**Kick-off: table-delivery robot**

Our dealers' restaurant and hotel customers are short of floor staff. They want a self-driving robot that carries meals on three shelves from the kitchen to the tables. We plan 2,000 a year, at a middle price: cost matters, but the robot stands among guests and must look finished.

- **Shelves:** 10 kg each. Each takes a 250 mm plate with 130 mm of headroom, lies between 450 and 1,050 mm above the floor, and can be loaded from left or right.
- **Size:** at most 600 x 600 mm in plan and 1,300 mm high. It turns round in a 700 mm passage. At most 60 kg empty, so that two people can lift it.
- **Driving:** 1 m/s. Fully laden, it climbs 5 degree ramps, wet tile included, crosses 10 mm door sills, and stops within 0.5 m on a level floor.
- **Energy:** 48 V, 55 W on average, ten hours of running, five of charging.
- **Abuse:** 200 N from a hand leaning on a shelf's edge, a 300 N bump at the front, a 150 N knock on the side at wheel height. A spilled drink must not reach the electrics.
- **Safety:** ISO 13482. It notices contact with low objects and has a stop control. If power fails on a ramp it must not run away, and one person can push a dead robot aside.
- **Sites:** customers already have infrared labels on their ceilings, and our charging dock, whose two contacts meet the robot's rear 131 and 145 mm above the floor.
- **Service:** a dealer changes the battery on site with hand tools and without taking off covers.

We have our own sheet-metal, machining and assembly shops. Suppliers offer moulding, casting, forging, extrusion, turned parts, rubber and foam, springs, painting, plating and circuit boards.

## Design

**What the floor asks of it**

I take the full 50 kg of robot that I expect, plus 30 kg of food. On a 5 degree ramp, 80 kg pulls back with 68 N. Accelerating at 0.5 m/s² adds 40 N, and rolling at 2% adds 16 N. That makes 124 N at the floor.

The 700 mm passage settles where the driven axle goes. With the axle 100 mm behind the middle, a bumper 270 mm ahead of the middle would swing 370 mm from the turning centre and need 740 mm. So two driven wheels sit on the centre line, 400 mm apart, with castors in front and behind. Nothing then lies much more than 273 mm from the turning centre, and the robot sweeps about 546 mm.

Each drive is a bought 6.5 inch hub motor with a 165 mm tyre. It has no reducer to make noise or need oil. The 124 N asks 124 x 0.0825 / 2 = 5.1 N m of each. The motor is rated at 5 and peaks at 12, so a start on the ramp is a short overload and a steady climb takes 3.5 N m. At 1 m/s it turns at 116 rpm. Its pair of 6003 bearings carries about 158 N standing, which is little beside their static rating of about 3.2 kN.

**Keeping six wheels down**

On a rigid chassis, a strip under the castors would lift the drive wheels. Sprung drive wheels are the usual cure, but springs set to 200 N for the empty robot still press with 200 N when it is laden. At a friction of 0.3 that grips with 60 N, and the ramp pulls with 68.

I use two rockers a side and no spring. Each pivots 110 mm from the axle and has its castor 63 mm beyond the pivot. The front rocker's slotted prongs bear on a pin under the axle. The drive wheels so take 63/173, or 36%, of whatever rests on the pivots. With their own weight that is about 315 N laden. Rubber buffers on a pillar end the travel at about 3.3 degrees each way, which is 10 mm between wheel and castors.

The rockers are channels of 3.42 mm steel, laser cut and bent. At most 158 N x 110 mm = 17 N m reaches the pivot. Through the bush holes the section modulus is about 790 mm³, so the bending stress is 22 MPa. The wheel's 54 mm offset also twists the open channel with 8.5 N m, or about 22 MPa of shear. Together that makes 44 MPa, and 132 in a threefold shock, where the steel yields at 235. The rockers turn on 10 mm pins in acetal bushes. Only the inboard wall locates an arm sideways, so the bent width does not enter the end play.

The castors have 50 mm wheels. A 75 mm wheel would fill all but half a millimetre of the 75.5 mm under the rockers' saddles, and leave no room for its plate and swivel. I accept the small wheel and pay for it at sills.

**Base and battery**

At 55 W for ten hours I need 550 Wh. A 48 V, 12 Ah pack holds 576, and at 3 A it charges in four hours. It is the heaviest single part, so it goes between the wheels, in a steel box on a hatch under the bottom plate. Pillars 153 mm long leave 46 mm between its lid and the lower deck for plugs and leads. The laser scanner stands on that deck and looks out through a slot 14.5 mm high and 132 degrees wide. Computer, wheel driver and the two main boards sit on the upper deck.

Plates and brackets are laser cut, and bent where needed; 2,000 sets a year with this many hole patterns don't call for press tools. Nuts and dowels are pressed in, so that screws go in from one side.

**Shelves open to both sides**

One rear column with cantilevered shelves would be simplest. But 200 N at the front edge, some 420 mm out, puts 84 N m into one bracket. Instead a hoop runs front to back over the shelves, and each upper shelf rests on two pins at either end. The same hand, centred 12 mm in from the side edge, then acts 82 mm outside the pins. That bends the plate with 16 N m sideways and 18 N m between its ends; even on half its width, 10 mm ABS sees about 6 MPa, or 8 with 10 kg of food. Tripled at a screw hole, that is 24 of the 40 or so at which ABS yields. With the food, the loaded pins carry about 178 N each, 39 mm from their brackets, which gives about 21 MPa in 15.9 mm aluminium that yields at about 240.

The lowest shelf is a 284 mm disc on four stainless legs. The shelves are routed from plate, because a solid 10 mm moulding would sink.

Inside the hoop, four bent 15.9 mm square aluminium bars carry the load, tied by a bridge at the top. Covers therefore carry little. They are 3 mm ABS, injection moulded. Thermoformed shells would need every boss, peg and tab bonded on, and there are many.

The outer skins are held by screws from inside the opening, so none show outside. The inner liner's two halves meet in a 2.5 mm lap bedded in silicone. Under it a closed neck plate on a foam gasket sends what leaks through over the outside of the waist.

**Touch, stop and wiring**

A floating bumper wraps the front. Three springs, 0.62 N/mm each and squeezed by 5 mm, hold it out with 9 N; after 4 mm it meets the shell. Braking at 1.25 m/s² uses up those 4 mm from only 0.10 m/s. So the bumper reports touch at a creep, and scanner, depth camera and range sensors must slow the robot before that.

The stop button at the rear has two closed contacts. Each feeds its own stop input of the driver and its own motor relay. There is no mechanical brake: without power the driver shorts the windings, and a release switch opens that short for pushing.

Each motor lead lies along its arm and rises beside the pivot, where the arm moves least. The hoop's five leads pass one blind-mate plug in the neck. An infrared camera in the crown reads the ceiling labels, and the dock contacts sit at 131 and 145 mm.

**Building and mending it**

Supports, linked rockers and castors go on the bottom plate first, then the decks, which are wired and tested in the open. Shells, battery and waist follow. The hoop is built aside and lowered on to four studs; the legs of the low shelf are its nuts. A skin comes off with six screws and two legs, once the low shelf is off.

**Against the brief**

- Shelves: met. 10 kg bend an upper one with 98 x 0.352 / 8 = 4.3 N m, or under 1 MPa; the smallest is 284 mm across, the least headroom is 153 mm, and the tops lie at 535, 698 and 920 mm.
- Size: met, 510 x 535 x about 1,176 mm, and 546 mm to turn. Mass: 50 kg by estimate, to be weighed.
- 1 m/s: not shown. The motors' 700 degrees a second give 1.01 m/s on the tyre's full radius, and 0.7 mm of squash uses up the difference. To be tested laden; if it falls short, the motors must be faster. Dry ramp: met on torque, with the short overload above; grip is an estimated 136 N against 124, to be tested.
- Wet ramp: missed from rest; once rolling, to be tested, with no real margin. Drive thrust takes load off the wheels and leaves an estimated 79 N of grip, against 79 N for slope and castors. The rockers' pivots must sit nearer the axle; how near is to be worked out, since the castors then lift sooner than the braking limit and the leaning hand below allow for.
- 10 mm sill: missed from rest. A 25 mm radius needs 20/15 of its load as push, or about 350 N laden, and the tyres cannot grip that. With a run-up, to be tested, first of all for tipping: 350 N slow 80 kg at 4.4 m/s², and the rear castors lift at 1.9. Even a 75 mm castor needs 25.5/27.5, about 240 N, so I ask the buyer: will a run-up do, or can sills get ramps?
- Stopping: 0.40 m dry and about 0.42 m wet, to be tested. By estimate the rear castors lift at 1.9 m/s², so the driver brakes at no more than 1.25; 1.8 would stop the robot in 0.28 m, but too close to lifting them. At 1 m/s the rest of the 0.5 m lasts 0.1 s, or 0.08 s in the wet; whether it reacts in that time is to be tested. Downhill it must brake more gently, and that is missed: a 5 degree slope takes 0.86 of the 1.25 and leaves 0.39 m/s², or 2.6 s from full speed, while the motor relays drop after about one. How the driver learns of the slope, and how long the relays wait, is to be worked out.
- Running time: 10.5 h from a new pack if the 55 W holds, to be tested. A pack that has lost 5% no longer lasts ten, so its size is to be worked out with ageing. Ten hours leave only 576/10 - 55 = 2.6 W for the coils of the two wheel brakes asked for below; if they draw more on average, the pack must grow. Charging: 12 Ah at 3 A is 4 h; the slow last stretch is to be tested.
- Leaning hand: met for shelf and pins; brackets and frame are to be tested. Its 200 N x 0.16 m = 32 N m is also below the 50 N m that I estimate would lift a castor with the pivots where they are.
- Side knock: met in the steel plate behind the wheel cover. Even at the plate's lower edge, 150 N x 147 mm = 22 N m put 159 MPa into its fold, and the steel yields at 235. The cover itself and the 300 N bump are to be tested.
- Spills and ISO 13482: to be tested, but contact at the rear, and at the sides behind the bumper, is missed, since nothing feels it there. Stop control: met, as either contact of the button cuts off both motors. The bumper feels low objects only from 42 mm up; how low it must reach is to be worked out from the standard. At the front the face stands 5 mm behind the bumper; level with it, it would keep the bumper from its 4 mm of travel at a flat wall. That leaves 1 mm to spare, which a forward lean of 0.06 degrees uses up, as the face sits 0.9 m above the bumper; whether the bumper's switches still open first is to be tested, and if not, the face must move back. Rear and sides need a contact strip that stops the motors but that the dock doesn't press; its place is to be worked out from the dock's shape.
- Power failure: missed. It creeps down a ramp and does not hold, so it must be parked on the level. Creep speed and pushing force are to be tested. Each drive wheel needs a spring-applied brake with a hand release, and more room for it than the 14 mm beside the wheel; where that comes from is to be worked out, and its coil costs running time. At the 60 kg allowed, 90 kg laden pull with 77 N, so it must hold at least 77 x 0.0825 / 2 = 3.2 N m. Whether brake and shorted windings together lift the rear castors at speed is to be tested.
- Labels and dock: met in position, with the contacts at 131 and 145 mm; reading the labels and docking are to be tested.
- Battery change: open until its stand is designed. It takes four screws in the hatch, four in the box's lid and no body covers, but the robot must be raised for it. Each dealer is to get a steel stand, whose two rails carry the bottom plate beside the hatch, 180 mm above the floor. Under the castors that leaves 152 mm for a box 118 mm high. One person steadies the robot while the other locks the stand to the plate with two M6 screws, before the hatch is opened, so that no hand is caught beneath. The hatch is then 177 mm above the floor and the pack's leads reach 140 mm down, so the box is set on a 40 mm block until it is unplugged.
- Cost: not costed; the price at 2,000 a year is to be worked out before release. The finished look is to be judged on a prototype.

The model below doesn't have the nearer pivots, the gentler braking downhill, the contact strip, the wheel brakes or the dealers' stand yet. All of them hold up its release, and so does the sill question until the buyer has answered it.

design.py (build123d, millimetres) builds the pieces and their assembly, and ends with product, the parts list, where each made piece names the folder of its shop programs. Its other words: bodies: what moves as one, the first standing still; joins: how the copies of a body hold; joints: a tree, each at 0 in the pose drawn; stops: copies that meet at the end of a range; loops: pins that close a linkage; followers: pushed along until they touch; rolls: how it runs on the floor; springs: their two ends; cables: drawn only; order: each copy with the way it comes from, and how far; show: about six seconds of the product at work; along: threaded on before the wire is fixed; carries: the load of its use; yearly: how many are made in a year; spec: the ratings, loads, sizes and flows of such a product; drives: what moves each axis; tools: tool points with their payload. Part 1 of 4:

FILE: design.py
"""Three-tray delivery robot. The face looks toward -y, the wheel axles lie along x."""

import functools
import math
from bisect import bisect
from itertools import accumulate

from build123d import *


# Covers
WALL = 3
SEAM, FIT = 0.8, 0.4  # between two covers; round a bonded insert, and between the sealed halves of the liner
DRAFT, BOSS_DRAFT = 1, 0.6
BOSSES = {2.2: (4.6, 1.7), 2.9: (6, 2.3), 3.5: (7.2, 2.8)}  # screw: outside and pilot hole at the boss's end
SIDES = (1, -1)
UP, DOWN, AHEAD, BACK = (0, 0, 1), (0, 0, -1), (0, -1, 0), (0, 1, 0)
STANDING = (Align.CENTER, Align.CENTER, Align.MIN)

# Hoop
NECK_Z, NECK_R = 461, 168
BELLY_Z, BELLY_R, BELLY_FULLNESS = 855, 247, 2.4
CHIN_POWER, DOME_POWER = 4.2, 3.2
TOP_Z, HOOD_Z = 1176, 1034
RIM_X, RIM_Z, RIM_SWEEP, RIM_TAPER = 114, 465, 640, 4
THROAT_Y, THROAT_Z, THROAT_FLOOR, THROAT_ROOF = 207, 832, 493, 1140
THROAT_FULLNESS, THROAT_DRAFT = (3.4, 3.6), 2
FLARE_X, FLARE_RUN, FLARE = 70, 48, (7, 2, 13.5)  # growth at the walls, the floor and the roof
LINER_SCREW_X, LINER_SCREW_Z = 78, (714, 860, 933)
LINER_HOLE, LINER_SINK_D, PIN_HOLE_D = 3.8, 7, 19
RIM_EDGE_R = 2.5
CORNER_SCREW_AT, CORNER_SCREW_LEAN, FRAME_HOLE, FRAME_SINK_D = (84, 153), 41, 3.4, 6.8
FRAME_SCREW_X, FRAME_SCREW_RISE, SHORT_STANDOFF_L = (20, 34), 12, 8  # behind the edges of the middle and the top tray
LAP, LAP_LIP, LAP_TONGUE, LAP_KEY = 2.5, 1.5, (1.7, 2.9), 12  # where the liner's halves meet; lip and tongue are measured into the wall
LAP_KEY_TURNS = {1: range(0, 360, 90), -1: range(5, 360, 90)}  # there the left or the right half runs through at full thickness
TONGUE_L, TONGUE, TONGUE_GAP = 5, (3.3, 4.7), 50  # behind the seams of hood and skins: length, depths under the face, and the way for the face's cables
HOOD_SCREW_Y, WELL_D, WELL_WALL, WELL_CAP, WELL_CAP_Z = 48, 10.5, 2.2, (12, 2.4), 1172.4
HOOD_RIB_T, HOOD_RIB_Y, HOOD_HEEL_Z = 2, (120, 138), (1020, 1032)  # ribs that lie on the uprights
FIN_Z, FIN, FIN_L = (510, 570, 635), (1.8, 6), 9  # registers behind the skins' edges
SKIN_TAB_Z, SKIN_TAB_W, SKIN_TAB_HOLE = 481, 26, 16.5  # a tray leg pins each tab, above the pilot's stud
SKIN_PEG_X, SKIN_PEG_HOLE, SKIN_PEG_LEAD = 24, 7.7, 1.5
STRIP_L, STRIP_W, STRIP_DEPTH, STRIP_WALL = 132, 10, 10, 1.2
STRIP_Z, LOW_STRIP_Y = (550, 710, 932), 169.5
STRIP_SCREW_X, STRIP_HOLE, STRIP_PILOT, STRIP_PAD, STRIP_PAD_X = 62, 2.5, 2, (7, 6, 6.5), 54
TRAY_BOARD, TRAY_BOARD_DEPTH = (116, 6), 2.6

# Face
FACE_Y, FACE_Z, FACE_W, FACE_H, FACE_R = -265, 1040, 138, 66, 18  # 5 behind the bumper's front, which gives way by 4
POD_DEPTH, POD_SPREAD, POD_RISE, POD_DROP = 80, 16, 14, 84
POD_ROOT_R, POD_BLEND_R = 30, 10
VISOR_W, VISOR_H, VISOR_R, VISOR_T = 118, 52, 12, 2
EYE_X, EYE, EYE_R = 27, 30, 6
CHIN_HOLE_D, CHIN_HOLE_PITCH, CHIN_HOLE_Z = 8, 27, 997
POD_SCREWS = [(side * 54, z) for side in SIDES for z in (1005, 1021)]
POD_SEAT_Y, POD_NOTCH = -242, (76, 989)  # width and foot of the notch
POD_SEAT = (-POD_SEAT_Y, 130, 995, 1031, 9)  # face, width, foot, top and corner radius
EYE_BOARD, EYE_BOARD_Y, EYE_SCREW_Z = (92, 44), -255, 16

# Screen, stop button and ceiling camera
SCREEN_TILT, SCREEN_AT = 52, (185, 1128)
SCREEN_FACE, SCREEN_GLASS, SCREEN_BODY = (186, 124), (177, 115, 1.5), (165, 100, 8)  # standard 7 inch module
STOP_Z, STOP_SEAT_Y, STOP_D, STOP_HOLE = 990, 246, 22, 22.3  # 22 mm panel hole
STOP_SEAT = (STOP_SEAT_Y, 37, STOP_Z - 18.5, STOP_Z + 18.5, 16)
SKY_EYE_D, SKY_EYE_H, SKY_WINDOW_D = 50, 19, 58

# Trays
TRAY_T, TRAY_TOPS, TRAY_HALF, TRAY_EDGE_R = 10, (698, 920), (172, 203), 2
TRAY_SIDE_R, TRAY_END_R, TRAY_CORNER_R, SINK_D = 340, 395, 154, 9
LOW_TRAY_TOP, LOW_TRAY_R = 535, 142
PIN_D, PIN_FLAT, PIN_TIP_Y, TRAY_SCREW_Y = 15.875, 7, 168, 176
PIN_Z = [top - TRAY_T - PIN_FLAT for top in TRAY_TOPS]
PIN_DOWEL, PIN_DOWEL_AT, PIN_KEYWAY = (3, 6), 7, (3.175, 5.3, 4.5)  # the keyway's width, floor and length
LOW_PIN_X, LOW_PIN_Y = 72, 106
BOTTLE_D, BOTTLE_H, BOTTLES = 58, 174, [(10, -23), (38, 34), (23, 96)]

# Waist
WAIST_TOP = NECK_Z - SEAM
WAIST_ROWS = [(248, 228), (240, 258), (219, 310), (195, 368), (175, 418), (169, 443), (NECK_R, WAIST_TOP)]  # radius, height
WAIST_SEAM_Z = 407
WAIST_FLANGE_R, WAIST_SCREW_R = 138, 145
WAIST_SCREW_ANGLES = range(30, 360, 60)
CAP_ANGLE, CAP_Z, CAP_D, CAP_T, CAP_HOLE_D = 75, 356, 100, 2, 50
HOOK_W, HOOK_T, HOOK_BARB, HOOK_PLAY = 3, 1.1, 0.4, 0.15
CAP_RIB_T, CAP_RIB_L, CAP_RIB_H = 2.4, 60, 3
HOOK_CATCH = -WALL - CAP_RIB_H - HOOK_PLAY
PORT_Z, PORT_H, PORT_R, PORTS = 433, 20, 8, [(0, 24), (47, 56), (-47, 56)]  # middle and width of each camera window
WINDOW, WINDOW_T = (162, 30), 2
LIGHT_Z, LIGHT_R, LIGHT_TOP_R, LIGHT_WALL = 216, 247, 240.5, 3
SCAN_ANGLE, SCAN_TOP, SILL_R, SILL_T = 66, WAIST_ROWS[0][1], (222, 243), 2.5  # at the front the light band lies on the shell, and the scanner looks out above it
LIGHT_FLANGE_R, LIGHT_SCREW_R, LIGHT_SCREW_ANGLES, LIGHT_HOLE = 224, 228, range(45, 360, 90), 4.2  # the holes leave room for the moulding's shrinkage
LIGHT_STRIP = (472, 462, 1.5)  # under the rim of the upper deck

# Base
BASE_R, BASE_FLAT_X, BASE_FLAT_ANGLE, BASE_FLAT_DRAFT = 259, 248, 70, 3
BASE_CORNER_R = BASE_R - (BASE_R - BASE_FLAT_X) / (1 - math.sin(math.radians(BASE_FLAT_ANGLE)))
BASE_TOP, BASE_BOTTOM, SHOULDER_R, LEDGE_IN, LEDGE_SLOPE = 211, 42, 20, 30, 12
TUCK_Z, TUCK = 95, 10
SKIRT_IN, SKIRT_FLANGE_IN = 12, 47
SKIRT_SCREW_R, SKIRT_SCREW_ANGLES, SKIRT_HOLE = 222, (-66, 0, 66, 114, 180, 246), 5.5  # the holes leave room for the moulding's shrinkage
TAB_W, TAB_T, TAB_LAP, TAB_SCREW_R, TAB_ANGLES = 16, 3, 8, 216, (-55, -19, 19, 55)
RANGER_Z, RANGER_PITCH, RANGER_D, RANGER_HOLE = 180, 23, 11, 11.1
FRONT_RANGERS = (-38, 0, 38)
REAR_RANGERS = (156, 204)  # they watch the way back to the dock
RANGER_ANGLES = FRONT_RANGERS + REAR_RANGERS
COVER_Z, RING_D, DISC_D, COVER_GAP = 110, 152, 108, 2
RING_X, DISC_X, COVER_SCREW_R = 248, 254, 44.5
GUARD_X, GUARD_T, GUARD_NECK = 239.5, 3.04, 90  # the plate behind each wheel cover
RING_H, DISC_H = RING_X - GUARD_X, DISC_X - GUARD_X
RING_TOP, DISC_LAP = RING_H + 3, 6
BUMPER_TOP, BUMPER_END_Y, BUMPER_CORNER_R, BUMPER_PROUD = 156, -92, 24, 1
BUMPER_TRAVEL = 4
RECESS = BUMPER_TRAVEL + WALL - BUMPER_PROUD
RIB_Z, RIB_R, RIB_H, RIB_ANGLE, RIB_DEPTH, RIB_END_R = (76, 138), 13, 10, 61, 19, 22
SLOT_Z, SLOT_H, SLOT_X = 53, 8, (130, 204)
GUIDE_X, GUIDE_Z, GUIDE_D, CUP_D, CUP_DEPTH = (-140, 0, 140), 107, 8, 13, 16
BUMPER_SPRING = dict(wire=0.7, outer=11, active_coils=3.5, free_length=17, fitted_length=12)
SWITCH_PITCH, SWITCH_RISE, SWITCH_BACK, GUIDE_WASHER = 30, 16, 12, (12, 4.3, 1)
SOCKET_Z, POWER_Z, DOCK_Z, DOCK, REAR_SEAT_Y = 104, 172, 138, (84, 30), 260
SOCKET_D, POWER_D, PANEL_DEPTH, REAR_SEAT_T = 16, 19, 20, 4.4  # GX16 socket and 19 mm switch
SOCKET_X, FUSE_X, FUSE_DEPTH = 16, -16, 44  # the fuse holder has the socket's thread
POWER_X, RELEASE_X = -17, 17
DOCK_SCREW_X, DOCK_EAR_Y, DOCK_EAR_T, DOCK_POLE = 54, 238, 3, 7

# Chassis
PLATE_Z, PLATE_T, PLATE_R = 28, 4.76, 236
PLATE_TOP = PLATE_Z + PLATE_T
LUG_R, LUG_W, LUG_H, LUG_ROOT_R, LUG_ANGLES = 239, 24, 30, 227.5, (-66, 0, 66)  # they back the lower edges of the shells
DECK_T, DECK_R, UPPER_DECK_R = 3.04, 232, 236
PILLAR_L, PILLAR_D, SPACER_L, STANDOFF_AT, END_THREAD = 153, 12.7, 45, (100, 105), 15
DECK_Z = PLATE_TOP + PILLAR_L
DECK_TOP = DECK_Z + DECK_T
UPPER_DECK_Z = DECK_TOP + SPACER_L
UPPER_DECK_TOP = UPPER_DECK_Z + DECK_T
POST_L, POST_PORT = 215.5, 4.9
POST_PLATE_Z, NECK_PLATE_R = UPPER_DECK_TOP + POST_L, 159
POST_PLATE_TOP = POST_PLATE_Z + PLATE_T
PILOT_COLLAR, PILOT_LAND, PILOT_HOLE, PILOT_STUDS, PILOT_RELIEF, STUD_CHAMFER = (12.7, 6.5), (9, 4), 9.6, (16, 12), (4.6, 1.6), 0.7
PILOT_TOP = PILOT_COLLAR[1] + PILOT_LAND[1] + PILOT_STUDS[1]
NECK_PLATE_Z = POST_PLATE_TOP + PILOT_COLLAR[1]
NECK_PLATE_TOP = NECK_PLATE_Z + PLATE_T
GASKET = (2 * NECK_PLATE_R, 2 * NECK_PLATE_R - 16, 5)  # the waist's flange squeezes it by a third
PLUG_NOSE, PLUG_HOOD, PLUG_FLANGE, NECK_SOCKET, PLUG_SCREW_X = (38, 10, 18), (44, 24, 16), (72, 28, 4), (46, 18, 30), 30
BAR, BAR_X, BAR_Y, BAR_BEND_R, BAR_THREAD = 15.875, 40, 226.5, 80, 10.5
BRACKET_T, BRACKET_L, BRACKET_W, BRACKET_RISE, BRACKET_EAR_X = 3.42, 174, 36, 3, (50, 68)
CLINCH_HOLE, STANDOFF_HOLE = {4: 5.4, 5: 6.4, 6: 8.7}, 4.2  # self-clinching nuts and M3 standoff
DOWEL_PLAY = 0.1  # in the piece that goes on to it
BRACKET_BACK = BAR_Y - BAR / 2
BRACKET_Y = BRACKET_BACK - BRACKET_T
UPRIGHT_PATH = [(24, NECK_PLATE_TOP + BAR / 2), (134, NECK_PLATE_TOP + BAR / 2), (190, 542), (BAR_Y, 654), (BAR_Y, 993), (180, 1111), (96, 1158), (24, 1158)]  # y, z; 3 clear of the covers
PIN_L, PIN_BORE, PIN_GRIP, PIN_SEAT, PIN_CHAMFER = BRACKET_Y - PIN_TIP_Y, 9, 24, 26, 0.5
LOW_PIN_L = LOW_TRAY_TOP - TRAY_T - NECK_PLATE_TOP
LEG_SOCKET, LEG_THREAD = (5, 5), 17  # key and depth of the hexagon; depth of the M4 below it
UPRIGHT_BOLT_Y, BRIDGE_BOLT_Y = (36, 84), (36, 60)
WING_W, WING_ROOT, WING_KNEE, WING_END = 14, (38, 70), (88, 100), 7  # y of a wing's two edges where it leaves the bridge and where it turns lengthwise
STRIP_BRACKET_T, STRIP_BRACKET_RUN, STRIP_BOLT_RUN, STRIP_BRACKET_TOP = 1.52, (50, 66), 57, 554  # runs: along the uprights' lowest slope
BRIDGE_TOP, UPRIGHT_TOP = (UPRIGHT_PATH[-1][1] - side * BAR / 2 for side in SIDES)
CABLE_HOLE_Y, CABLE_HOLE_D, LEAD_HOLE_D, KEY_HOLE_D, GROMMET_WALL = 100, 44, 16, 12, 2
BATTERY, BOX_T, BOX_PLAY, LID_PLAY = (160, 160, 95), 1.9, 4, 0.4
PAD_T, PAD_SQUEEZE, PAD_MARGIN, PAD_R = 8, 3, 3, 6
BOX_X, BOX_Y = (size / 2 + BOX_PLAY + BOX_T for size in BATTERY[:2])
BATTERY_WINDOW, HATCH, HATCH_SCREW_AT = (180, 182), (212, 186), (98, 60)
STAND_SCREW_AT = (115, 40)  # M6 threads in the bottom plate, for the dealer's stand
BATTERY_Z = PLATE_Z + BOX_T + PAD_T
LID_Z = BATTERY_Z + BATTERY[2] + PAD_T - PAD_SQUEEZE  # squeezes the pack between its foam pads
BOX_SCREW_AT, LID_SCREW_X, LID_SCREW_DROP, LID_HOLE = (60, 60), 60, 13, (0, 35, 100, 24)
PACK_SOCKETS, PACK_SOCKET_H = {"load": (-32, 22), "charger": (10, 11), "dock": (22, 11), "switch": (33, 8), "data": (43, 10)}, 10  # x and width: XT60, two XT30, two JST XH
XT60_PITCH = 7.2

# Running gear
STEEL_T, STEEL_R = 3.42, 4
WHEEL_D, WHEEL_W, WHEEL_X = 165, 45, 200  # 6.5 inch hub motor
AXLE_Z, AXLE_D, AXLE_FLATS, AXLE_L = WHEEL_D / 2, 17, 14, 70
ARM_X, CASTOR_ARM_X, ARM_W, ARM_TOP, ARM_FOOT = 146, 141, 44, AXLE_Z - AXLE_FLATS / 2, 44
ARM_Z, ARM_NOSE, ARM_TAIL = ARM_TOP - STEEL_T, 26, 30  # the web's underside; past the axle; past the pivot
PRONG_ROOT, PRONG_END, PRONG_TOP, LINK_SLOT = 34, 14, 64, (13.2, 10.2)
PIVOT_Y, PIVOT_Z, PIVOT_D, BUSH_D, BUSH_FLANGE = 110, 54, 10, 12, 1
# An arm's inboard wall alone locates it, between the support's wall and the clip, so no bent width counts in the end play.
THRUST_WASHER, END_PLAY, FLOAT = (18, PIVOT_D + 0.2, 1), 0.25, 1.25
SUPPORT_W, SUPPORT_SHIFT = ARM_W + 2 * (BUSH_FLANGE + STEEL_T) + END_PLAY + FLOAT, (FLOAT - END_PLAY) / 2
SUPPORT_L, SUPPORT_TOP, SUPPORT_BOLT_AT, SUPPORT_DOWEL = 36, 68, 9, (5, 8)
PIVOT_PIN_D, PIVOT_HEAD, PIVOT_CHAMFER = PIVOT_D - 0.04, (14.287, 2.5), 0.8
CLIP_GROOVE, PIVOT_GROOVE_AT, PIVOT_L = (8, 1.05), 2 * (STEEL_T + END_PLAY) + BUSH_FLANGE + THRUST_WASHER[2], SUPPORT_W + 1.5  # DIN 6799
AXLE_SHOULDER, CLAMP_DOWEL, CLAMP_DOWEL_X = 28, (4, 10), 10
CLAMP, CLAMP_GAP, CLAMP_BOLT_Y = (48, 26), 0.5, 16
CLAMP_ENDS = (WHEEL_X - AXLE_L - ARM_X, WHEEL_X - AXLE_SHOULDER - ARM_X)  # the shoulder of the axle's flats stops on its outer end
STOP_PILLAR_Y, ARM_SLOT, BUFFER_D, BUFFER_BORE, BUFFER_H = 48, (18, 15.5), 22, 12.3, 10  # the slot clears the pillar with either buffer squeezed
STOP_TUBE, STOP_COLLAR_L, STOP_TUBE_L = (20.637, 3.7), 25, 96  # they leave the wheel 10 up and down against the castors
BUFFER_Z = (PLATE_TOP + STOP_COLLAR_L, DECK_Z - STOP_TUBE_L - BUFFER_H)
CASTOR_H, CASTOR_D, CASTOR_TRAIL, CASTOR_HOLES, CASTOR_WINDOW = ARM_TOP, 50, 20, 40, 96
CASTOR_OFFSET, SADDLE_T, SADDLE_PAD, SADDLE_W, SADDLE_R, SADDLE_BOLT_Y, SADDLE_DOWEL_X = (-64, 63), 6.35, 56, 40, 6, 20, 9  # the offset is from the middle of the pivot

# Electronics
EAR_T, CASTOR_PLATE_T = 2, 2.5
BOARD_T, STANDOFF_L, BOARD_EDGE = 1.6, 10, 5
BOARD_Z = UPPER_DECK_Z + STANDOFF_L
POWER_BOARD, POWER_BOARD_X = (160, 90), -152
POWER_SOCKETS = {"battery": (67, -15), "driver": (67, 15), "stop": (-58, -38), "computer": (-42, -38), "controller": (-16, -38), "charger": (9, -38), "dock": (20, -38)}
POWER_PLUG = ["+5V", "GND", "GND", "RUN1", "RUN2", "BUS", "PACK", "DOCKED", "PLUGGED", "ARM1", "ARM2", "ARM3"]  # the lead between the two boards
CONTROL_BOARD, CONTROL_BOARD_X = (130, 70), 160
CONTROL_SOCKETS = {"power": (-37, 28), "driver": (-9, 28), "computer": (11, 28), "trays": (25, 28), "pack": (40, 28), "bumper": (-24, -28), "eyes": (-9, -28), "right ring": (6, -28), "left ring": (17, -28), "band": (28, -28),
                   "ranger 1": (-44, -28), "ranger 2": (-44, -18), "ranger 3": (-44, -8), "ranger 4": (48, -16), "ranger 5": (48, -6)}
EYE_SOCKET, TRAY_SOCKET_X = (14, -12), 9
COMPUTER, DRIVER, DRIVER_Y, EAR_X = (130, 120, 42), (130, 70, 31), 163, 70
SCANNER_Y, SCANNER_D, SCANNER_H, SCANNER_HOLES = -170, 76, 42, 20  # its beam, 31 to 32 above its foot, lies in the middle of the 14.5 mm slot over the light sill
SPEAKER_AT, SPEAKER_D, SPEAKER_HOLES = (75, -165), 50, 22
ANTENNA_AT = (128, 130)
CAMERA, CAMERA_Y, CAMERA_HOLES, HANGER_T = (120, 24, 22), -137, 30, 1.52
LIGHT_LEAD_AT, REAR_LEAD_AT, SOCKET_RISE = (204, 60), (125, 160), 13
WHEEL_LIGHT, RING_SOCKET, RING_LEAD_Z = (132, 102, 1.6), (6, 8, 8), 58
MOTOR_LEAD_D, MOTOR_LEAD_AT, MOTOR_LEAD_Z, LEAD_CLAMP_X, LEAD_CLAMP_W = 6, (110, 78), 168, 72, 12  # it rises beside the pivot, where the arm moves least
CLEAR = {3: 3.4, 4: 4.5, 5: 5.5, 6: 6.6}
PITCH = {3: 0.5, 4: 0.7, 5: 0.8, 6: 1}


def sin(degrees):
    return math.sin(math.radians(degrees))


def cos(degrees):
    return math.cos(math.radians(degrees))


def tan(degrees):
    return math.tan(math.radians(degrees))


def around(radius, angle):
    """A place in plan, by its angle from the front toward +x."""
    return radius * sin(angle), -radius * cos(angle)


def corners(x, y):
    return [(x, y), (-x, y), (-x, -y), (x, -y)]


def facing(at, way):
    """A place whose z points along way."""
    return Plane(at, z_dir=way).location


def across(y):
    """A plane at y with x to the right and z upward; it faces the front."""
    return Plane.XZ.offset(-y)


def peg(at, way, d, length, draft=0.0):
    """A round pin from a point along a way, which grows by its draft."""
    if not draft:
        return Solid.make_cylinder(d / 2, length, Plane(at, z_dir=way))
    return Solid.make_cone(d / 2, d / 2 + length * tan(draft), length, Plane(at, z_dir=way))


def boss(at, way, screw, length):
    """A drafted boss from its free end toward the wall, cored right through for a thread-forming screw."""
    outside, pilot = BOSSES[screw]
    return peg(at, way, outside, length, BOSS_DRAFT) - peg(at, way, pilot, length, -BOSS_DRAFT)


def block(x, y, z):
    """A box between pairs of coordinates."""
    return Solid.make_box(abs(x[1] - x[0]), abs(y[1] - y[0]), abs(z[1] - z[0]), Plane((min(x), min(y), min(z))))


def countersink(at, way, head_d, hole_d, depth):
    """A hole with a 90 degree seat for a head whose face lies at that point."""
    plane, lead = Plane(at, z_dir=way), 1
    return Solid.make_cone(head_d / 2 + lead, hole_d / 2, (head_d - hole_d) / 2 + lead, plane.offset(-lead)).fuse(Solid.make_cylinder(hole_d / 2, depth, plane))


def rounded_outline(plane, width, height, radius, lift=0.0):
    outline = Face.make_rect(width, height, plane.shift_origin(plane.from_local_coords((0, lift))))
    return outline.fillet_2d(radius, outline.vertices()).outer_wire()


def oval(turn, fullness):
    """A point of the unit superellipse: fullness 2 is a circle, more is squarer."""
    size = (abs(cos(turn)) ** fullness + abs(sin(turn)) ** fullness) ** (-1 / fullness)
    return size * cos(turn), size * sin(turn)


def closed_curve(points):
    return Wire([Edge.make_spline(points, periodic=True, parameters=list(range(len(points) + 1)))])


def even_rows(fine, count, inset):
    """Rows (across, up, ...) at even steps along a finely drawn outline, moved to its left by inset."""
    run = [0, *accumulate(math.dist(a[:2], b[:2]) for a, b in zip(fine, fine[1:]))]
    rows = []
    for k in range(count):
        reach = run[-1] * k / (count - 1)
        i = min(bisect(run, reach), len(fine) - 1)
        a, b, step = fine[i - 1], fine[i], run[i] - run[i - 1]
        u, v, *rest = (p + (q - p) * (reach - run[i - 1]) / step for p, q in zip(a, b))
        rows.append((u - inset * (b[1] - a[1]) / step, v + inset * (b[0] - a[0]) / step, *rest))
    return rows


# The hoop is a barrel, trimmed at both sides, with a flared throat right through it.
@functools.cache
def barrel(inset=0.0):
    fine = []
    for z in range(NECK_Z - 15, BELLY_Z):
        chin = ((BELLY_Z - z) / (BELLY_Z - NECK_Z)) ** CHIN_POWER
        fine.append((BELLY_R - (BELLY_R - NECK_R) * chin, z, BELLY_FULLNESS - (BELLY_FULLNESS - 2) * chin))
    for k in range(870):
        r, z = oval(k / 10, DOME_POWER)
        fine.append((BELLY_R * r, BELLY_Z + (TOP_Z - BELLY_Z) * z, BELLY_FULLNESS))
    rows = even_rows(fine, 26, inset)
    return Solid.make_loft([closed_curve([Vector(*(r * v for v in oval(45 + 15 * k, n)), z) for k in range(24)]) for r, z, n in rows])


@functools.cache
def between_rims(inset=0.0):
    """All that lies between the two side faces, which sweep outward at the bottom."""
    heights = [4 * 1.01**k for k in range(530)]
    fine = [(RIM_X + RIM_SWEEP / h - RIM_TAPER * (h / (TOP_Z - RIM_Z)) ** 3, RIM_Z + h) for h in heights]
    edge = [(x, z) for x, z in even_rows(fine, 60, inset)]
    with BuildPart() as slab:
        with BuildSketch(Plane.XZ):
            with BuildLine():
                Spline(edge)
                Polyline(edge[-1], (-edge[-1][0], edge[-1][1]))
                Spline([(-x, z) for x, z in edge])
                Polyline((-edge[0][0], edge[0][1]), (-edge[0][0], NECK_Z - 80), (edge[0][0], NECK_Z - 80), edge[0])
            make_face()
        extrude(amount=BELLY_R + 90, both=True)
    return slab.part


def throat_sizes(x, outset=0.0):
    """Half length, floor and roof of the opening at x."""
    draft, flare = abs(x) * tan(THROAT_DRAFT), max(abs(x) - FLARE_X, 0) / FLARE_RUN
    wall, floor, roof = (draft + grow * flare**2 + outset * math.hypot(1, 2 * grow * flare / FLARE_RUN) for grow in FLARE)
    return THROAT_Y + wall, THROAT_FLOOR - floor, THROAT_ROOF + roof


def throat_point(x, turn, outset=0.0):
    half, floor, roof = throat_sizes(x, outset)
    y, z = oval(turn, THROAT_FULLNESS[sin(turn) < 0])
    return Vector(x, half * y, THROAT_Z + z * (roof - THROAT_Z if z > 0 else THROAT_Z - floor))


def throat_y(x, z, outset=0.0):
    half, floor, roof = throat_sizes(x, outset)
    power = THROAT_FULLNESS[z < THROAT_Z]
    return half * (1 - ((z - THROAT_Z) / ((roof if z > THROAT_Z else floor) - THROAT_Z)) ** power) ** (1 / power)


def throat_z(x, y, way, outset=0.0):
    """Height of the roof (way 1) or the floor (way -1)."""
    half, floor, roof = throat_sizes(x, outset)
    power = THROAT_FULLNESS[way < 0]
    return THROAT_Z + ((roof if way > 0 else floor) - THROAT_Z) * (1 - abs(y / half) ** power) ** (1 / power)


def strip_plane(z):
    """The upright face of a sensor strip in the throat's rear wall, its z pointing into the wall. Its back lies on a bracket."""
    return Plane((0, LOW_STRIP_Y if z == STRIP_Z[0] else BRACKET_Y - STRIP_DEPTH, z), x_dir=(1, 0, 0), z_dir=BACK)


@functools.cache
def throat(outset=0.0):
    return Solid.make_loft([closed_curve([throat_point(x, 90 + 7.5 * k, outset) for k in range(48)]) for x in range(0, 217, 18)])


def wall_screws(places):
    """Head and way of countersunk screws in the throat's two walls, from their x and z."""
    return [(Vector(x, end * (throat_y(x, z) + 0.3), z), Vector(0, end, 0)) for end in SIDES for x, z in places]


def liner_screws():
    """The screws in the +x half of the liner that hold the skins."""
    return wall_screws([(LINER_SCREW_X, z) for z in LINER_SCREW_Z])


def corner_screws():
    (x, y), ways = CORNER_SCREW_AT, [Vector(0, end * sin(CORNER_SCREW_LEAN), cos(CORNER_SCREW_LEAN)) for end in SIDES]
    return [(Vector(x, end * y, throat_z(x, y, 1)) + way * 0.4, way) for end, way in zip(SIDES, ways)]


def frame_screws():
    """The screws that hold the +x half of the liner to the frame: four into the tray brackets, two into the bridge."""
    return wall_screws([(x, z + FRAME_SCREW_RISE) for x, z in zip(FRAME_SCREW_X, PIN_Z)]) + corner_screws()


def strip_outline(inset=0.0):
    """A sensor strip narrows toward its ends, by the draft of its slot."""
    end, middle = STRIP_L / 2 - inset, STRIP_W / 2 - inset
    tip = middle - end * tan(BOSS_DRAFT)
    return Face(Wire.make_polygon([(0, middle), (-end, tip), (-end, -tip), (0, -middle), (end, -tip), (end, tip)]))


def strip_slots(inset=-0.1):
    return [Solid.extrude(strip_plane(z).offset(-8) * strip_outline(inset), (0, 26, 0)) for z in STRIP_Z]


def rim_fin(z):
    """A drafted fin on the back of the rim, just inside the rear skin's edge."""
    x = between_rims(WALL + SEAM).find_intersection_points(Axis((0, 0, z), (1, 0, 0)))[-1][0].X
    at, normal = barrel(WALL).find_intersection_points(Axis((x, 0, z), BACK))[-1]
    out, (thick, deep) = Vector(0, normal.Y, normal.Z).normalized(), FIN
    root = Plane(at - out * (FIT + deep / 2), x_dir=out, z_dir=(-1, 0, 0)).offset(-2 * WALL)
    return Solid.extrude_taper(Face.make_rect(deep, thick + 0.2, root), root.z_dir * (FIN_L + 2 * WALL), DRAFT) & between_rims(WALL / 2) & barrel(WALL / 3)


@functools.cache
def plain_liner():
    with BuildPart() as liner:
        add(barrel())
        add(between_rims(), mode=Mode.INTERSECT)
        split(bisect_by=Plane.YZ.offset(FIT / 2))
        add(throat(), mode=Mode.SUBTRACT)
        fillet([edge for edge in liner.edges() if edge.bounding_box().min.X > RIM_X - 2 * RIM_TAPER], RIM_EDGE_R)
        add(between_rims(WALL) - throat(WALL), mode=Mode.SUBTRACT)
        fins = [rim_fin(z) - throat(WALL / 2) for z in FIN_Z]
        add(fins + [fin.mirror(Plane.XZ) for fin in fins])
    return liner.part


def lap_band(outsets, x):
    """A hoop within the liner's wall at its seam, between two depths and two values of x."""
    inner, outer = (closed_curve([throat_point(0, 90 + 7.5 * k, outset) for k in range(48)]) for outset in outsets)
    return Solid.extrude(Pos(x[0], 0, 0) * Face(outer, [inner]), (x[1] - x[0], 0, 0))


def lap_keys(side, play=0.0):
    return [peg(throat_point(0, turn, WALL / 2) - (2 * LAP, 0, 0), (1, 0, 0), LAP_KEY + 2 * play, 4 * LAP) for turn in LAP_KEY_TURNS[side]]


@functools.cache
def liner_moulding(side):
    """The left half's tongue lies behind the right half's lip, and is the bed for the silicone in their seam."""
    with BuildPart() as liner:
        add(plain_liner())
        if side > 0:
            add(lap_band(LAP_TONGUE, (-LAP, FIT)) - lap_keys(-1, FIT))
            add([lap_band((0.05, WALL - 0.05), (-LAP, FIT)) & key for key in lap_keys(1)])
        else:
            add(lap_band((LAP_LIP, 2 * WALL), (0, LAP + FIT)) - lap_keys(-1), mode=Mode.SUBTRACT)
            add([key & block((0, LAP + FIT), (-300, 300), (0, TOP_Z)) for key in lap_keys(1, FIT)], mode=Mode.SUBTRACT)
            mirror(about=Plane.YZ, mode=Mode.REPLACE)
        add(strip_slots(), mode=Mode.SUBTRACT)
    return liner.part


def liner_pin_holes():
    """Mouth, way and depth of the holes that the trays' pins and legs pass through."""
    pins = [(Vector(LINER_SCREW_X, end * (throat_y(LINER_SCREW_X, z) - 3), z), (0, end, 0), 16) for end in SIDES for z in PIN_Z]
    return pins + [(Vector(LOW_PIN_X, end * LOW_PIN_Y, throat_z(LOW_PIN_X, LOW_PIN_Y, -1) + 4), (0, 0, -1), 18) for end in SIDES]


def liner_holes(side):
    holes = [countersink(at, way, LINER_SINK_D, LINER_HOLE, 8) for at, way in liner_screws()] + [countersink(at, way, FRAME_SINK_D, FRAME_HOLE, 8) for at, way in frame_screws()]
    holes += [peg(at, way, PIN_HOLE_D, depth) for at, way, depth in liner_pin_holes()]
    return holes if side > 0 else [hole.mirror(Plane.YZ) for hole in holes]


def make_left_liner():
    with BuildPart() as liner:
        add(liner_moulding(1))
        add(liner_holes(1), mode=Mode.SUBTRACT)
    return liner.part


def make_right_liner():
    with BuildPart() as liner:
        add(liner_moulding(-1))
        add(liner_holes(-1), mode=Mode.SUBTRACT)
    return liner.part


def skin_peg(x, z):
    """It enters a hole in a tray bracket, led in by its cone."""
    outside, core = BOSSES[3.5]
    lead = Solid.make_cone(outside / 2, outside / 2 - SKIN_PEG_LEAD, SKIN_PEG_LEAD, Plane((x, BRACKET_Y, z), z_dir=AHEAD))
    return boss((x, BRACKET_Y, z), BACK, 3.5, 40).fuse(lead - peg((x, BRACKET_Y, z), AHEAD, core, SKIN_PEG_LEAD))


def skin_bosses():
    """Four pegs, and a boss behind each screw of the liner, whose end follows the liner's back."""
    left = [skin_peg(SKIN_PEG_X, z) for z in PIN_Z] + [boss(at + way, way, 3.5, 38) - throat(WALL) for at, way in liner_screws() if way.Y > 0]
    return left + [each.mirror(Plane.YZ) for each in left]


def flat_seat(sizes, inset=0.0):
    """A drafted plateau on the rear skin."""
    y, width, foot, top, radius = sizes
    return Solid.make_loft([rounded_outline(across(y - inset - run), width - 2 * inset + run / 10, top - foot - 2 * inset + run / 10, radius - inset, (top + foot) / 2) for run in (0, 24)], ruled=True)


def screw_tab(x, y, z, way, seat, width=TAB_W):
    """A drafted tab that runs from beyond its screw along way (1 or -1 in y) into a wall. It lies on a plate at z, whose edge is seat from the screw."""
    lean, sections = tan(BOSS_DRAFT), []
    for run in (-width / 2, 72):
        low, high = z + lean * (seat - run), z + TAB_T + lean * (run - TAB_LAP / 2)
        sections.append(rounded_outline(across(y + way * run).shift_origin((x, y + way * run, (low + high) / 2)), width + 4 * lean * run, high - low, 0.5))
    return Solid.make_loft(sections, ruled=True)


def tab_holes(d, places, z):
    """Drilled after moulding, so that they are closed all round."""
    return upright_holes(d, places, z - 1, z + TAB_T + 1)


def foot_tongue():
    """Where the skins meet under the rim, each has a tongue behind the other on one side. It runs out into the wall."""
    def section(y, outer, inner):
        return Wire.make_polygon([(end.X + WALL - depth, y, end.Z) for depth, pair in ((outer, ends), (inner, ends[::-1])) for end in pair])

    ends = [barrel(WALL).find_intersection_points(Axis((0, 0, z), (1, 0, 0)))[-1][0] for z in (NECK_Z + 1, NECK_Z + 7)]
    (outer, inner), lean, run = TONGUE, tan(DRAFT), 40
    tongue = Solid.make_loft([section(SEAM / 2, outer, inner), section(SEAM / 2 - TONGUE_L, outer + lean * TONGUE_L, inner - lean * TONGUE_L)], ruled=True)
    root = Solid.make_loft([section(SEAM / 2, WALL / 2, inner), section(run, WALL / 2, inner + lean * run)], ruled=True)
    return tongue.fuse(root & barrel(WALL / 2))


def plain_skin(seat):
    """The rear skin; the front one is the same, turned round, with another seat."""
    with BuildPart() as skin:
        add([barrel(), flat_seat(seat)])
        add(block((-300, 300), (SEAM / 2, 300), (NECK_Z, HOOD_Z - SEAM / 2)), mode=Mode.INTERSECT)
        add(barrel(WALL).fuse(flat_seat(seat, WALL)) - skin_bosses(), mode=Mode.SUBTRACT)
        add(between_rims(WALL + SEAM), mode=Mode.INTERSECT)
        add([foot_tongue()] + [screw_tab(x, y, SKIN_TAB_Z, 1, 0, SKIN_TAB_W) & barrel(WALL / 2) for x, y in POSTS[:2]])
    return skin.part


def rear_skin_moulding():
    with BuildPart() as skin:
        add(plain_skin(STOP_SEAT))
        add(peg((0, STOP_SEAT_Y, STOP_Z), AHEAD, STOP_HOLE, 2 * WALL), mode=Mode.SUBTRACT)
    return skin.part


def make_rear_skin():
    with BuildPart() as skin:
        add(rear_skin_moulding())
        add(tab_holes(SKIN_TAB_HOLE, POSTS[:2], SKIN_TAB_Z), mode=Mode.SUBTRACT)
    return skin.part


def front_skin_moulding():
    with BuildPart() as skin:
        add(plain_skin(POD_SEAT).rotate(Axis.Z, 180))
        add([peg((x, POD_SEAT_Y, z), BACK, LINER_HOLE, 2 * WALL) for x, z in POD_SCREWS], mode=Mode.SUBTRACT)
        with BuildSketch(across(-BELLY_R - 5)):  # way for the face's cables
            with Locations((0, HOOD_Z)):
                RectangleRounded(POD_NOTCH[0], 2 * (HOOD_Z - POD_NOTCH[1]), 6)
        extrude(amount=-40, mode=Mode.SUBTRACT)
    return skin.part


def make_front_skin():
    with BuildPart() as skin:
        add(front_skin_moulding())
        add(tab_holes(SKIN_TAB_HOLE, POSTS[2:], SKIN_TAB_Z), mode=Mode.SUBTRACT)
    return skin.part


SCREEN_PLANE = Plane((0, *SCREEN_AT), x_dir=(-1, 0, 0), z_dir=(0, sin(SCREEN_TILT), cos(SCREEN_TILT)))


@functools.cache
def screen_hump(inset=0.0):
    """The raised seat of the screen: its top runs on from the hood's crown, its foot falls plumb."""
    depth, (width, height) = 90, SCREEN_FACE
    up, down = tan(84 - SCREEN_TILT), tan(SCREEN_TILT + 2)

    def outline(below):
        top, foot = height / 2 + below * up - inset * math.hypot(1, up), height / 2 + below * down - inset * math.hypot(1, down)
        return rounded_outline(SCREEN_PLANE.offset(-below), width + 2 * below * tan(6) - 2 * inset, top + foot, 16 - inset, (top - foot) / 2)

    hump = Solid.make_loft([outline(inset), outline(depth + inset)], ruled=True)
    return hump if inset else hump.fillet(4, hump.faces().sort_by(Axis(SCREEN_PLANE.origin, SCREEN_PLANE.z_dir))[-1].edges())


def upright_face(run, side, along=0.0):
    """On one straight run of a rear upright, a plane in its outer (1) or inner (-1) face; y runs up the bar, and z points away from it."""
    start, end = (Vector(0, *at) for at in UPRIGHT_PATH[run : run + 2])
    way = (end - start).normalized()
    normal = Vector(0, way.Z, -way.Y) * side
    return Plane(start + way * along + normal * BAR / 2, x_dir=(-side, 0, 0), z_dir=normal)


def hood_tongue():
    """It hangs plumb behind the skins' top edges, from a root in the hood's wall."""
    def wall(z, rise, outer, inner):
        radius = BELLY_R * (1 - ((foot - BELLY_Z) / (TOP_Z - BELLY_Z)) ** DOME_POWER) ** (1 / DOME_POWER)
        out, bore = (Solid.make_loft([closed_curve([Vector(*((radius - depth - lean * (h - foot)) * v for v in oval(45 + 15 * k, BELLY_FULLNESS)), h) for k in range(24)]) for h in (z, z + rise)])
                     for depth, lean in ((outer, -tan(DRAFT)), (inner, tan(DRAFT))))
        return out - bore

    foot = HOOD_Z + SEAM / 2
    tongue = wall(foot - TONGUE_L, TONGUE_L, *TONGUE) - block((-TONGUE_GAP / 2, TONGUE_GAP / 2), (-300, 0), (0, foot))
    return tongue, wall(foot, 45, WALL / 2, TONGUE[1])


def hood_ribs():
    """Over each upright, one rib lies on its shoulder and one against its back, so that a press on the screen goes into the frame."""
    def rib(y, z, top):
        half = HOOD_RIB_T / 2
        return Solid.make_loft([Wire.make_polygon([(BAR_X + u * (half + grow), y[v] + (2 * v - 1) * grow, h) for u, v in ((-1, 0), (1, 0), (1, 1), (-1, 1))]) for h, grow in ((z, 0), (top, (top - z) * tan(BOSS_DRAFT)))], ruled=True)

    back = upright_face(4, 1)
    heel_y = back.intersect(Axis((0, 0, HOOD_HEEL_Z[1]), BACK)).Y
    ribs = [rib(HOOD_RIB_Y, 1130, TOP_Z).split(upright_face(5, 1)), rib((heel_y, heel_y + 9), HOOD_HEEL_Z[0], 1100).split(back)]
    ribs += [each.mirror(Plane.YZ) for each in ribs]
    return ribs + [each.mirror(Plane.XZ) for each in ribs]


def hood_wells(d, floor):
    return [peg((x, y, UPRIGHT_TOP + floor), UP, d, TOP_Z - UPRIGHT_TOP, DRAFT) for x, y in HOOD_SCREWS]


def make_hood():
    """It stands on the four uprights, and is screwed to them through wells in its crown."""
    tongue, root = hood_tongue()
    with BuildPart() as hood:
        add(barrel())
        add(screen_hump())
        split(bisect_by=Plane.XY.offset(HOOD_Z + SEAM / 2))
        add(barrel(WALL).fuse(screen_hump(WALL)) - hood_wells(WELL_D + 2 * WELL_WALL, 0), mode=Mode.SUBTRACT)
        within = barrel(WALL / 3).fuse(screen_hump(WALL / 3))
        add([tongue] + [each & within for each in [root, *hood_ribs()]])
        add(between_rims(WALL + SEAM), mode=Mode.INTERSECT)
        add(hood_wells(WELL_D, WALL) + upright_holes(WELL_CAP[0], HOOD_SCREWS, WELL_CAP_Z, TOP_Z) + upright_holes(CLEAR[4], HOOD_SCREWS, UPRIGHT_TOP, TOP_Z), mode=Mode.SUBTRACT)
        with Locations((0, 0, TOP_Z + 1)):  # seat of the ceiling camera's window
            CounterBoreHole(SKY_EYE_D / 2, (SKY_WINDOW_D + FIT) / 2, VISOR_T + 1, depth=10)
        with BuildSketch(SCREEN_PLANE):  # window for the screen, cut along the mould's pull
            with Locations((0, WALL * tan(SCREEN_TILT) / 2)):
                RectangleRounded(SCREEN_BODY[0] + 2, SCREEN_BODY[1] + 2 + WALL * tan(SCREEN_TILT), 2)
        extrude(amount=10, dir=(0, 0, 1), both=True, mode=Mode.SUBTRACT)
    return hood.part


@functools.cache
def pod_body(inset=0.0):
    def outline(back):
        share = back / POD_DEPTH
        half, top, foot = (size + grow * share - inset * math.hypot(1, grow / POD_DEPTH) for size, grow in ((FACE_W / 2, POD_SPREAD), (FACE_H / 2, POD_RISE), (FACE_H / 2, POD_DROP)))
        return rounded_outline(across(FACE_Y + back), 2 * half, top + foot, FACE_R + (POD_ROOT_R - FACE_R) * share - inset, FACE_Z + (top - foot) / 2)

    pod = Solid.make_loft([outline(inset * 4 / WALL), outline(POD_DEPTH + inset)], ruled=True)
    return pod if inset else pod.fillet(5, pod.faces().sort_by(Axis.Y)[0].edges())


def blended_pod():
    """The pod with a fillet round its root. It runs to a surface under the skin's, so that its edge is blunt."""
    patch = barrel(2) & block((-FACE_W, FACE_W), (FACE_Y, FACE_Y + 2 * POD_DEPTH), (FACE_Z - 2 * FACE_H, FACE_Z + 1.5 * FACE_H))
    both = pod_body().fuse(patch).solid()
    return both.fillet(POD_BLEND_R, [edge for edge in both.edges() if max(each.shell().distance_to(edge @ 0.5) for each in (patch, pod_body())) < 0.01])


def eye_board_screws():
    return [(0, FACE_Z + way * EYE_SCREW_Z) for way in SIDES]


def make_face_pod():
    bosses = [boss((x, POD_SEAT_Y, z), (0, -1, 0), 3.5, 32) for x, z in POD_SCREWS]
    bosses += [boss((x, EYE_BOARD_Y, z), (0, -1, 0), 2.2, 8) for x, z in eye_board_screws()]
    with BuildPart() as pod:
        add(blended_pod())
        add(barrel(-FIT) - bosses[:4], mode=Mode.SUBTRACT)
        add(pod_body(WALL) - bosses, mode=Mode.SUBTRACT)
        with BuildSketch(across(FACE_Y)):
            with Locations((0, FACE_Z)):
                RectangleRounded(VISOR_W + FIT, VISOR_H + FIT, VISOR_R)
        extrude(amount=-VISOR_T, mode=Mode.SUBTRACT)
        with BuildSketch(across(FACE_Y)):
            with Locations([(side * EYE_X, FACE_Z) for side in SIDES]):
                RectangleRounded(EYE - 4, EYE - 4, EYE_R - 2)
            with Locations([(k * CHIN_HOLE_PITCH, CHIN_HOLE_Z) for k in (-1, 0, 1)]):
                Circle(CHIN_HOLE_D / 2)
        extrude(amount=-30, mode=Mode.SUBTRACT)
    return pod.part


@functools.cache
def waist_body(inset=0.0):
    """The waist's outer form, running on a little past both ends."""
    (r0, z0), (r1, z1) = WAIST_ROWS[0], WAIST_ROWS[-1]
    curve = Edge.make_spline([Vector(r, z) for r, z in [(r0 + 2, z0 - 12), *WAIST_ROWS, (r1 - 0.4, z1 + 12)]])
    edge = even_rows([tuple(curve.position_at(k / 200))[:2] for k in range(201)], 16, inset)
    with BuildPart() as body:
        with BuildSketch(Plane.YZ):
            with BuildLine():
                Spline(edge)
                Polyline(edge[-1], (0, edge[-1][1]), (0, edge[0][1]), edge[0])
            make_face()
        revolve()
    return body.part


def cap_plane():
    (r0, z0), (r1, z1) = WAIST_ROWS[2:4]
    radius = r0 + (r1 - r0) * (CAP_Z - z0) / (z1 - z0)
    return Plane((*around(radius, CAP_ANGLE), CAP_Z), x_dir=(cos(CAP_ANGLE), sin(CAP_ANGLE), 0), z_dir=(*around(z1 - z0, CAP_ANGLE), r0 - r1))


def camera_ports():
    with BuildSketch(across(-NECK_R - 30)) as ports:
        for x, width in PORTS:
            with Locations((x, PORT_Z)):
                RectangleRounded(width, PORT_H, PORT_R)
    return ports.sketch


def cap_rib():
    """The inspection hole cuts it in two, and the cap's hooks catch behind it, which makes them long enough to bend. It runs out at the top, so that the core can be drawn."""
    with BuildPart() as rib:
        with BuildSketch(cap_plane().offset(0.5 - WALL)):
            with Locations((0, 2 * CAP_RIB_H)):
                Rectangle(CAP_RIB_T + 0.4, CAP_RIB_L + 5 * CAP_RIB_H)
        with BuildSketch(cap_plane().offset(-WALL - CAP_RIB_H)):
            Rectangle(CAP_RIB_T, CAP_RIB_L)
        loft()
    return rib.part


def waist_moulding():
    """It hangs on the post plate by its top flange."""
    with BuildPart() as waist:
        add(waist_body())
        add(block((-300, 300), (-300, 300), (WAIST_ROWS[0][1], WAIST_TOP)), mode=Mode.INTERSECT)
        add(waist_body(WALL) & block((-300, 300), (-300, 300), (0, POST_PLATE_TOP)), mode=Mode.SUBTRACT)
        add(cap_rib())
        with Locations((0, 0, WAIST_TOP)):
            Hole(WAIST_FLANGE_R, depth=2 * WALL)
            with Locations(WAIST_FEET):
                Hole(CLEAR[4] / 2, depth=2 * WALL)
        extrude(camera_ports(), amount=-60, mode=Mode.SUBTRACT)
        r = waist_body().find_intersection_points(Axis((0, 0, WAIST_SEAM_Z), (1, 0, 0)))[-1][0].X
        with BuildSketch(Plane.XZ):  # the line under the camera's band
            Polygon((r - SEAM, WAIST_SEAM_Z), (r + WALL, WAIST_SEAM_Z), (r + WALL, WAIST_SEAM_Z + 2 * WALL), (r - SEAM - 2 * WALL * tan(DRAFT), WAIST_SEAM_Z + 2 * WALL), align=None)
        revolve(mode=Mode.SUBTRACT)
    return waist.part


def make_waist():
    with BuildPart() as waist:
        add(waist_moulding())
        with BuildSketch(cap_plane()):  # inspection hole under the cap
            Circle(CAP_HOLE_D / 2)
        extrude(amount=15, both=True, mode=Mode.SUBTRACT)
    return waist.part

def window_shell():
    return waist_body(WALL + 0.1) - waist_body(WALL + 0.1 + WINDOW_T)


def make_camera_window():
    """An infrared pane, bonded behind the three ports."""
    with BuildPart() as window:
        with BuildSketch(across(-NECK_R - 30)):
            with Locations((0, PORT_Z)):
                RectangleRounded(*WINDOW, 4)
        extrude(amount=-60)
        add(window_shell(), mode=Mode.INTERSECT)
    return window.part


def under_cap(inset=0.0):
    return cap_plane().to_local_coords(waist_body(inset))


def pry_slot(side):
    reach, low = CAP_HOLE_D / 2 - HOOK_PLAY, HOOK_CATCH
    section = Face(Wire.make_polygon([(side * reach, low), (side * CAP_D, low), (side * CAP_D, 0.3 + (CAP_D - reach) * tan(BOSS_DRAFT)), (side * reach, 0.3)]))
    return Solid.extrude(Plane.YZ.offset(-HOOK_W / 2) * section, (HOOK_W, 0, 0))


def make_waist_cap():
    reach, tip = CAP_HOLE_D / 2 - HOOK_PLAY, CAP_HOLE_D / 2 + HOOK_BARB
    with BuildPart() as cap:
        Cylinder(CAP_D / 2, 30)
        add(under_cap(-CAP_T) - under_cap(-0.02), mode=Mode.INTERSECT)
        add([pry_slot(side) for side in SIDES], mode=Mode.SUBTRACT)
        for side in SIDES:  # two hooks, each with a slot for a blade
            catch, root = HOOK_CATCH, CAP_T / 2
            with BuildSketch(Plane.YZ.rotated((0, 0, 90 - 90 * side))):
                Polygon((reach, root), (reach - HOOK_T - 0.1, root), (reach - HOOK_T, catch - 2), (reach - 0.2, catch - 2), (tip, catch - 0.4), (tip, catch), (reach, catch), align=None)
            extrude(amount=HOOK_W / 2, both=True)
    return cap.part


def scan_slot():
    """The scanner's view, with drafted ends."""
    sector = Face(Wire.make_polygon([(0, 0), around(2 * BASE_R, -SCAN_ANGLE), (0, -2 * BASE_R), around(2 * BASE_R, SCAN_ANGLE)]))
    return extrude(Plane.XY.offset(SCAN_TOP) * sector, amount=SCAN_TOP - LIGHT_Z + 2, dir=DOWN, taper=-10, mode=Mode.PRIVATE)


def make_light_ring():
    top = UPPER_DECK_TOP + LIGHT_WALL
    with BuildPart() as ring:
        with BuildSketch(Plane.XZ):
            Polygon((LIGHT_R, LIGHT_Z), (LIGHT_TOP_R, top), (LIGHT_FLANGE_R, top), (LIGHT_FLANGE_R, UPPER_DECK_TOP), (light_inner_r(UPPER_DECK_TOP), UPPER_DECK_TOP), (light_inner_r(LIGHT_Z), LIGHT_Z), align=None)
        revolve()
        with Locations([(*around(LIGHT_SCREW_R, a), top) for a in LIGHT_SCREW_ANGLES]):
            Hole(LIGHT_HOLE / 2, depth=LIGHT_WALL)
        add(scan_slot(), mode=Mode.SUBTRACT)
    return ring.part


def ledge_z(r):
    return BASE_TOP - max(r - BASE_R + LEDGE_IN, 0) * tan(LEDGE_SLOPE)


def make_light_sill():
    """Bonded on the front shell's ledge, and lit from above by the strip."""
    (inner, outer), knee, lean = SILL_R, BASE_R - LEDGE_IN, SILL_T * tan(3)
    with BuildPart() as sill:
        with BuildSketch(Plane.XZ.rotated((0, 0, -90 - SCAN_ANGLE))):
            Polygon(*[(r, ledge_z(r)) for r in (inner + lean, knee, outer)], *[(r, ledge_z(r) + SILL_T) for r in (outer - lean, knee, inner)], align=None)
        revolve(revolution_arc=2 * SCAN_ANGLE)
    return sill.part


def light_inner_r(z):
    return LIGHT_R - LIGHT_WALL + (LIGHT_TOP_R - LIGHT_R) * (z - LIGHT_Z) / (UPPER_DECK_TOP + LIGHT_WALL - LIGHT_Z)


def round_the_base(draw, front_r=BASE_R, corner_r=BASE_CORNER_R, arc=BASE_FLAT_ANGLE, run=86):
    """The front half of a body that follows the base's plan: an arc, two corners and two flats. draw(r) draws its section for an outer radius r."""
    end = 90 - BASE_FLAT_DRAFT
    centre = Vector(*around(front_r - corner_r, arc))

    def section(at, angle, radius):
        way = Vector(*around(1, angle))
        return Plane(at, x_dir=way, z_dir=way.cross(Vector(0, 0, 1))) * draw(radius)

    front = Solid.revolve(section((0, 0), -arc, front_r), 2 * arc, Axis.Z)
    corner = Solid.revolve(section(centre, arc, corner_r), end - arc, Axis(centre, (0, 0, 1)))
    flat = Solid.extrude(section(centre, end, corner_r), Vector(cos(end), sin(end)) * run)
    return front.fuse(corner, flat, corner.mirror(Plane.YZ), flat.mirror(Plane.YZ)).clean()


def base_outline(radius, inset=0.0, deep=70):
    """Section of the base: ledge, shoulder, side and tuck, closed deep inside."""
    r, top = radius - inset, BASE_TOP - inset / cos(LEDGE_SLOPE)
    tuck_r = ((TUCK_Z - BASE_BOTTOM) ** 2 + TUCK**2) / (2 * TUCK) - inset
    low = BASE_BOTTOM - 6
    with BuildSketch() as outline:
        with BuildLine():
            RadiusArc((r - tuck_r + math.sqrt(tuck_r**2 - (TUCK_Z - low) ** 2), low), (r, TUCK_Z), -tuck_r)
            Polyline((r, TUCK_Z), (r, top - (LEDGE_IN - inset) * tan(LEDGE_SLOPE)), (radius - deep, top + (deep - LEDGE_IN) * tan(LEDGE_SLOPE)), (radius - deep, low), (r - tuck_r + math.sqrt(tuck_r**2 - (TUCK_Z - low) ** 2), low))
        make_face()
        fillet(outline.vertices().group_by(Axis.X)[-1].sort_by(Axis.Y)[-1], SHOULDER_R - inset)
    return outline.face()


@functools.cache
def base_body(inset=0.0):
    return round_the_base(lambda radius: base_outline(radius, inset, LEDGE_IN + 4 * inset))


@functools.cache
def round_base(inset=0.0):
    """The base's form as a full round, for bumper and recess."""
    return Solid.revolve(Plane.YZ * base_outline(BASE_R - inset, 0, BASE_R - inset), 360, Axis.Z)


@functools.cache
def bumper_field(more=0.0):
    """All that lies within the bumper's outline seen from the side, and more above and behind."""
    top, end = BUMPER_TOP + more, BUMPER_END_Y + more
    with BuildPart() as field:
        with BuildSketch(Plane.YZ) as side:
            Polygon((-300, BASE_BOTTOM), (end, BASE_BOTTOM), (end, top), (-300, top), align=None)
            fillet(side.vertices().group_by(Axis.X)[-1].sort_by(Axis.Y)[0], BUMPER_CORNER_R)
            fillet(side.vertices().group_by(Axis.X)[-1].sort_by(Axis.Y)[-1], 6)
        extrude(amount=300, both=True)
    return field.part


@functools.cache
def recess(grow=0.0):
    """The bay that the bumper retreats into; its top slopes for the mould."""
    top = BUMPER_TOP + 1 + grow
    with BuildPart() as bay:
        with BuildSketch(Plane.YZ):
            Polygon((BASE_R - 40, 0), (BASE_R + 20, 0), (BASE_R + 20, top + 28 * tan(8)), (BASE_R - 40, top - 32 * tan(8)), align=None)
        revolve()
        add(round_base(RECESS + grow), mode=Mode.SUBTRACT)
        split(bisect_by=across(BUMPER_END_Y + BUMPER_TRAVEL + 1 + grow))
    return bay.part


@functools.cache
def plain_shell(recessed):
    """The front half of the base, with its tabs for the deck."""
    with BuildPart() as shell:
        add(base_body() - recess() if recessed else base_body())
        add(base_body(WALL) - recess(WALL) if recessed else base_body(WALL), mode=Mode.SUBTRACT)
        add([screw_tab(x, y, DECK_TOP, -1, TAB_LAP) & round_base(WALL / 2) for x, y in FRONT_TABS])
        add(block((-300, 300), (-300, -SEAM / 2), (BASE_BOTTOM, 300)), mode=Mode.INTERSECT)
        add([peg((side * (BASE_FLAT_X - 22), 0, COVER_Z), (side, 0, 0), RING_D + 2 * COVER_GAP, 40) for side in SIDES], mode=Mode.SUBTRACT)
    return shell.part


def ranger_holes(angles):
    """Mouth and way of each range sensor's hole."""
    return [(Vector(*around(BASE_R + 1, a), RANGER_Z) + Vector(cos(a), sin(a)) * side * RANGER_PITCH / 2, Vector(*around(-1, a))) for a in angles for side in SIDES]


def cup_floor_y(x):
    return -math.sqrt((BASE_R - RECESS) ** 2 - x**2) + CUP_DEPTH


def switch_boss_cores(x, more=0.0):
    """A switch's long bosses are cored out from the front."""
    return [peg((x, cup_floor_y(x) + WALL + SWITCH_RISE - 9 + more, GUIDE_Z + way * SWITCH_PITCH / 2), (0, -1, 0), 3.3 + more, 48, BOSS_DRAFT) for way in SIDES]


@functools.cache
def front_shell_moulding():
    with BuildPart() as shell:
        add(plain_shell(True))
        for x in GUIDE_X:  # a cup for each bumper spring, two bosses for its switch
            back = cup_floor_y(x) + WALL
            stubs = [peg((x, back, GUIDE_Z), (0, -1, 0), CUP_D + 5, 45, DRAFT)]
            stubs += [boss((x, back + SWITCH_RISE, GUIDE_Z + way * SWITCH_PITCH / 2), (0, -1, 0), 2.9, 48) for way in SIDES]
            add([stub & round_base(RECESS + WALL / 2) for stub in stubs])
            add(peg((x, back - WALL, GUIDE_Z), (0, -1, 0), CUP_D, 45, DRAFT), mode=Mode.SUBTRACT)
            add(peg((x, back, GUIDE_Z), (0, -1, 0), GUIDE_D, WALL + 1), mode=Mode.SUBTRACT)
            add(switch_boss_cores(x), mode=Mode.SUBTRACT)
    return shell.part
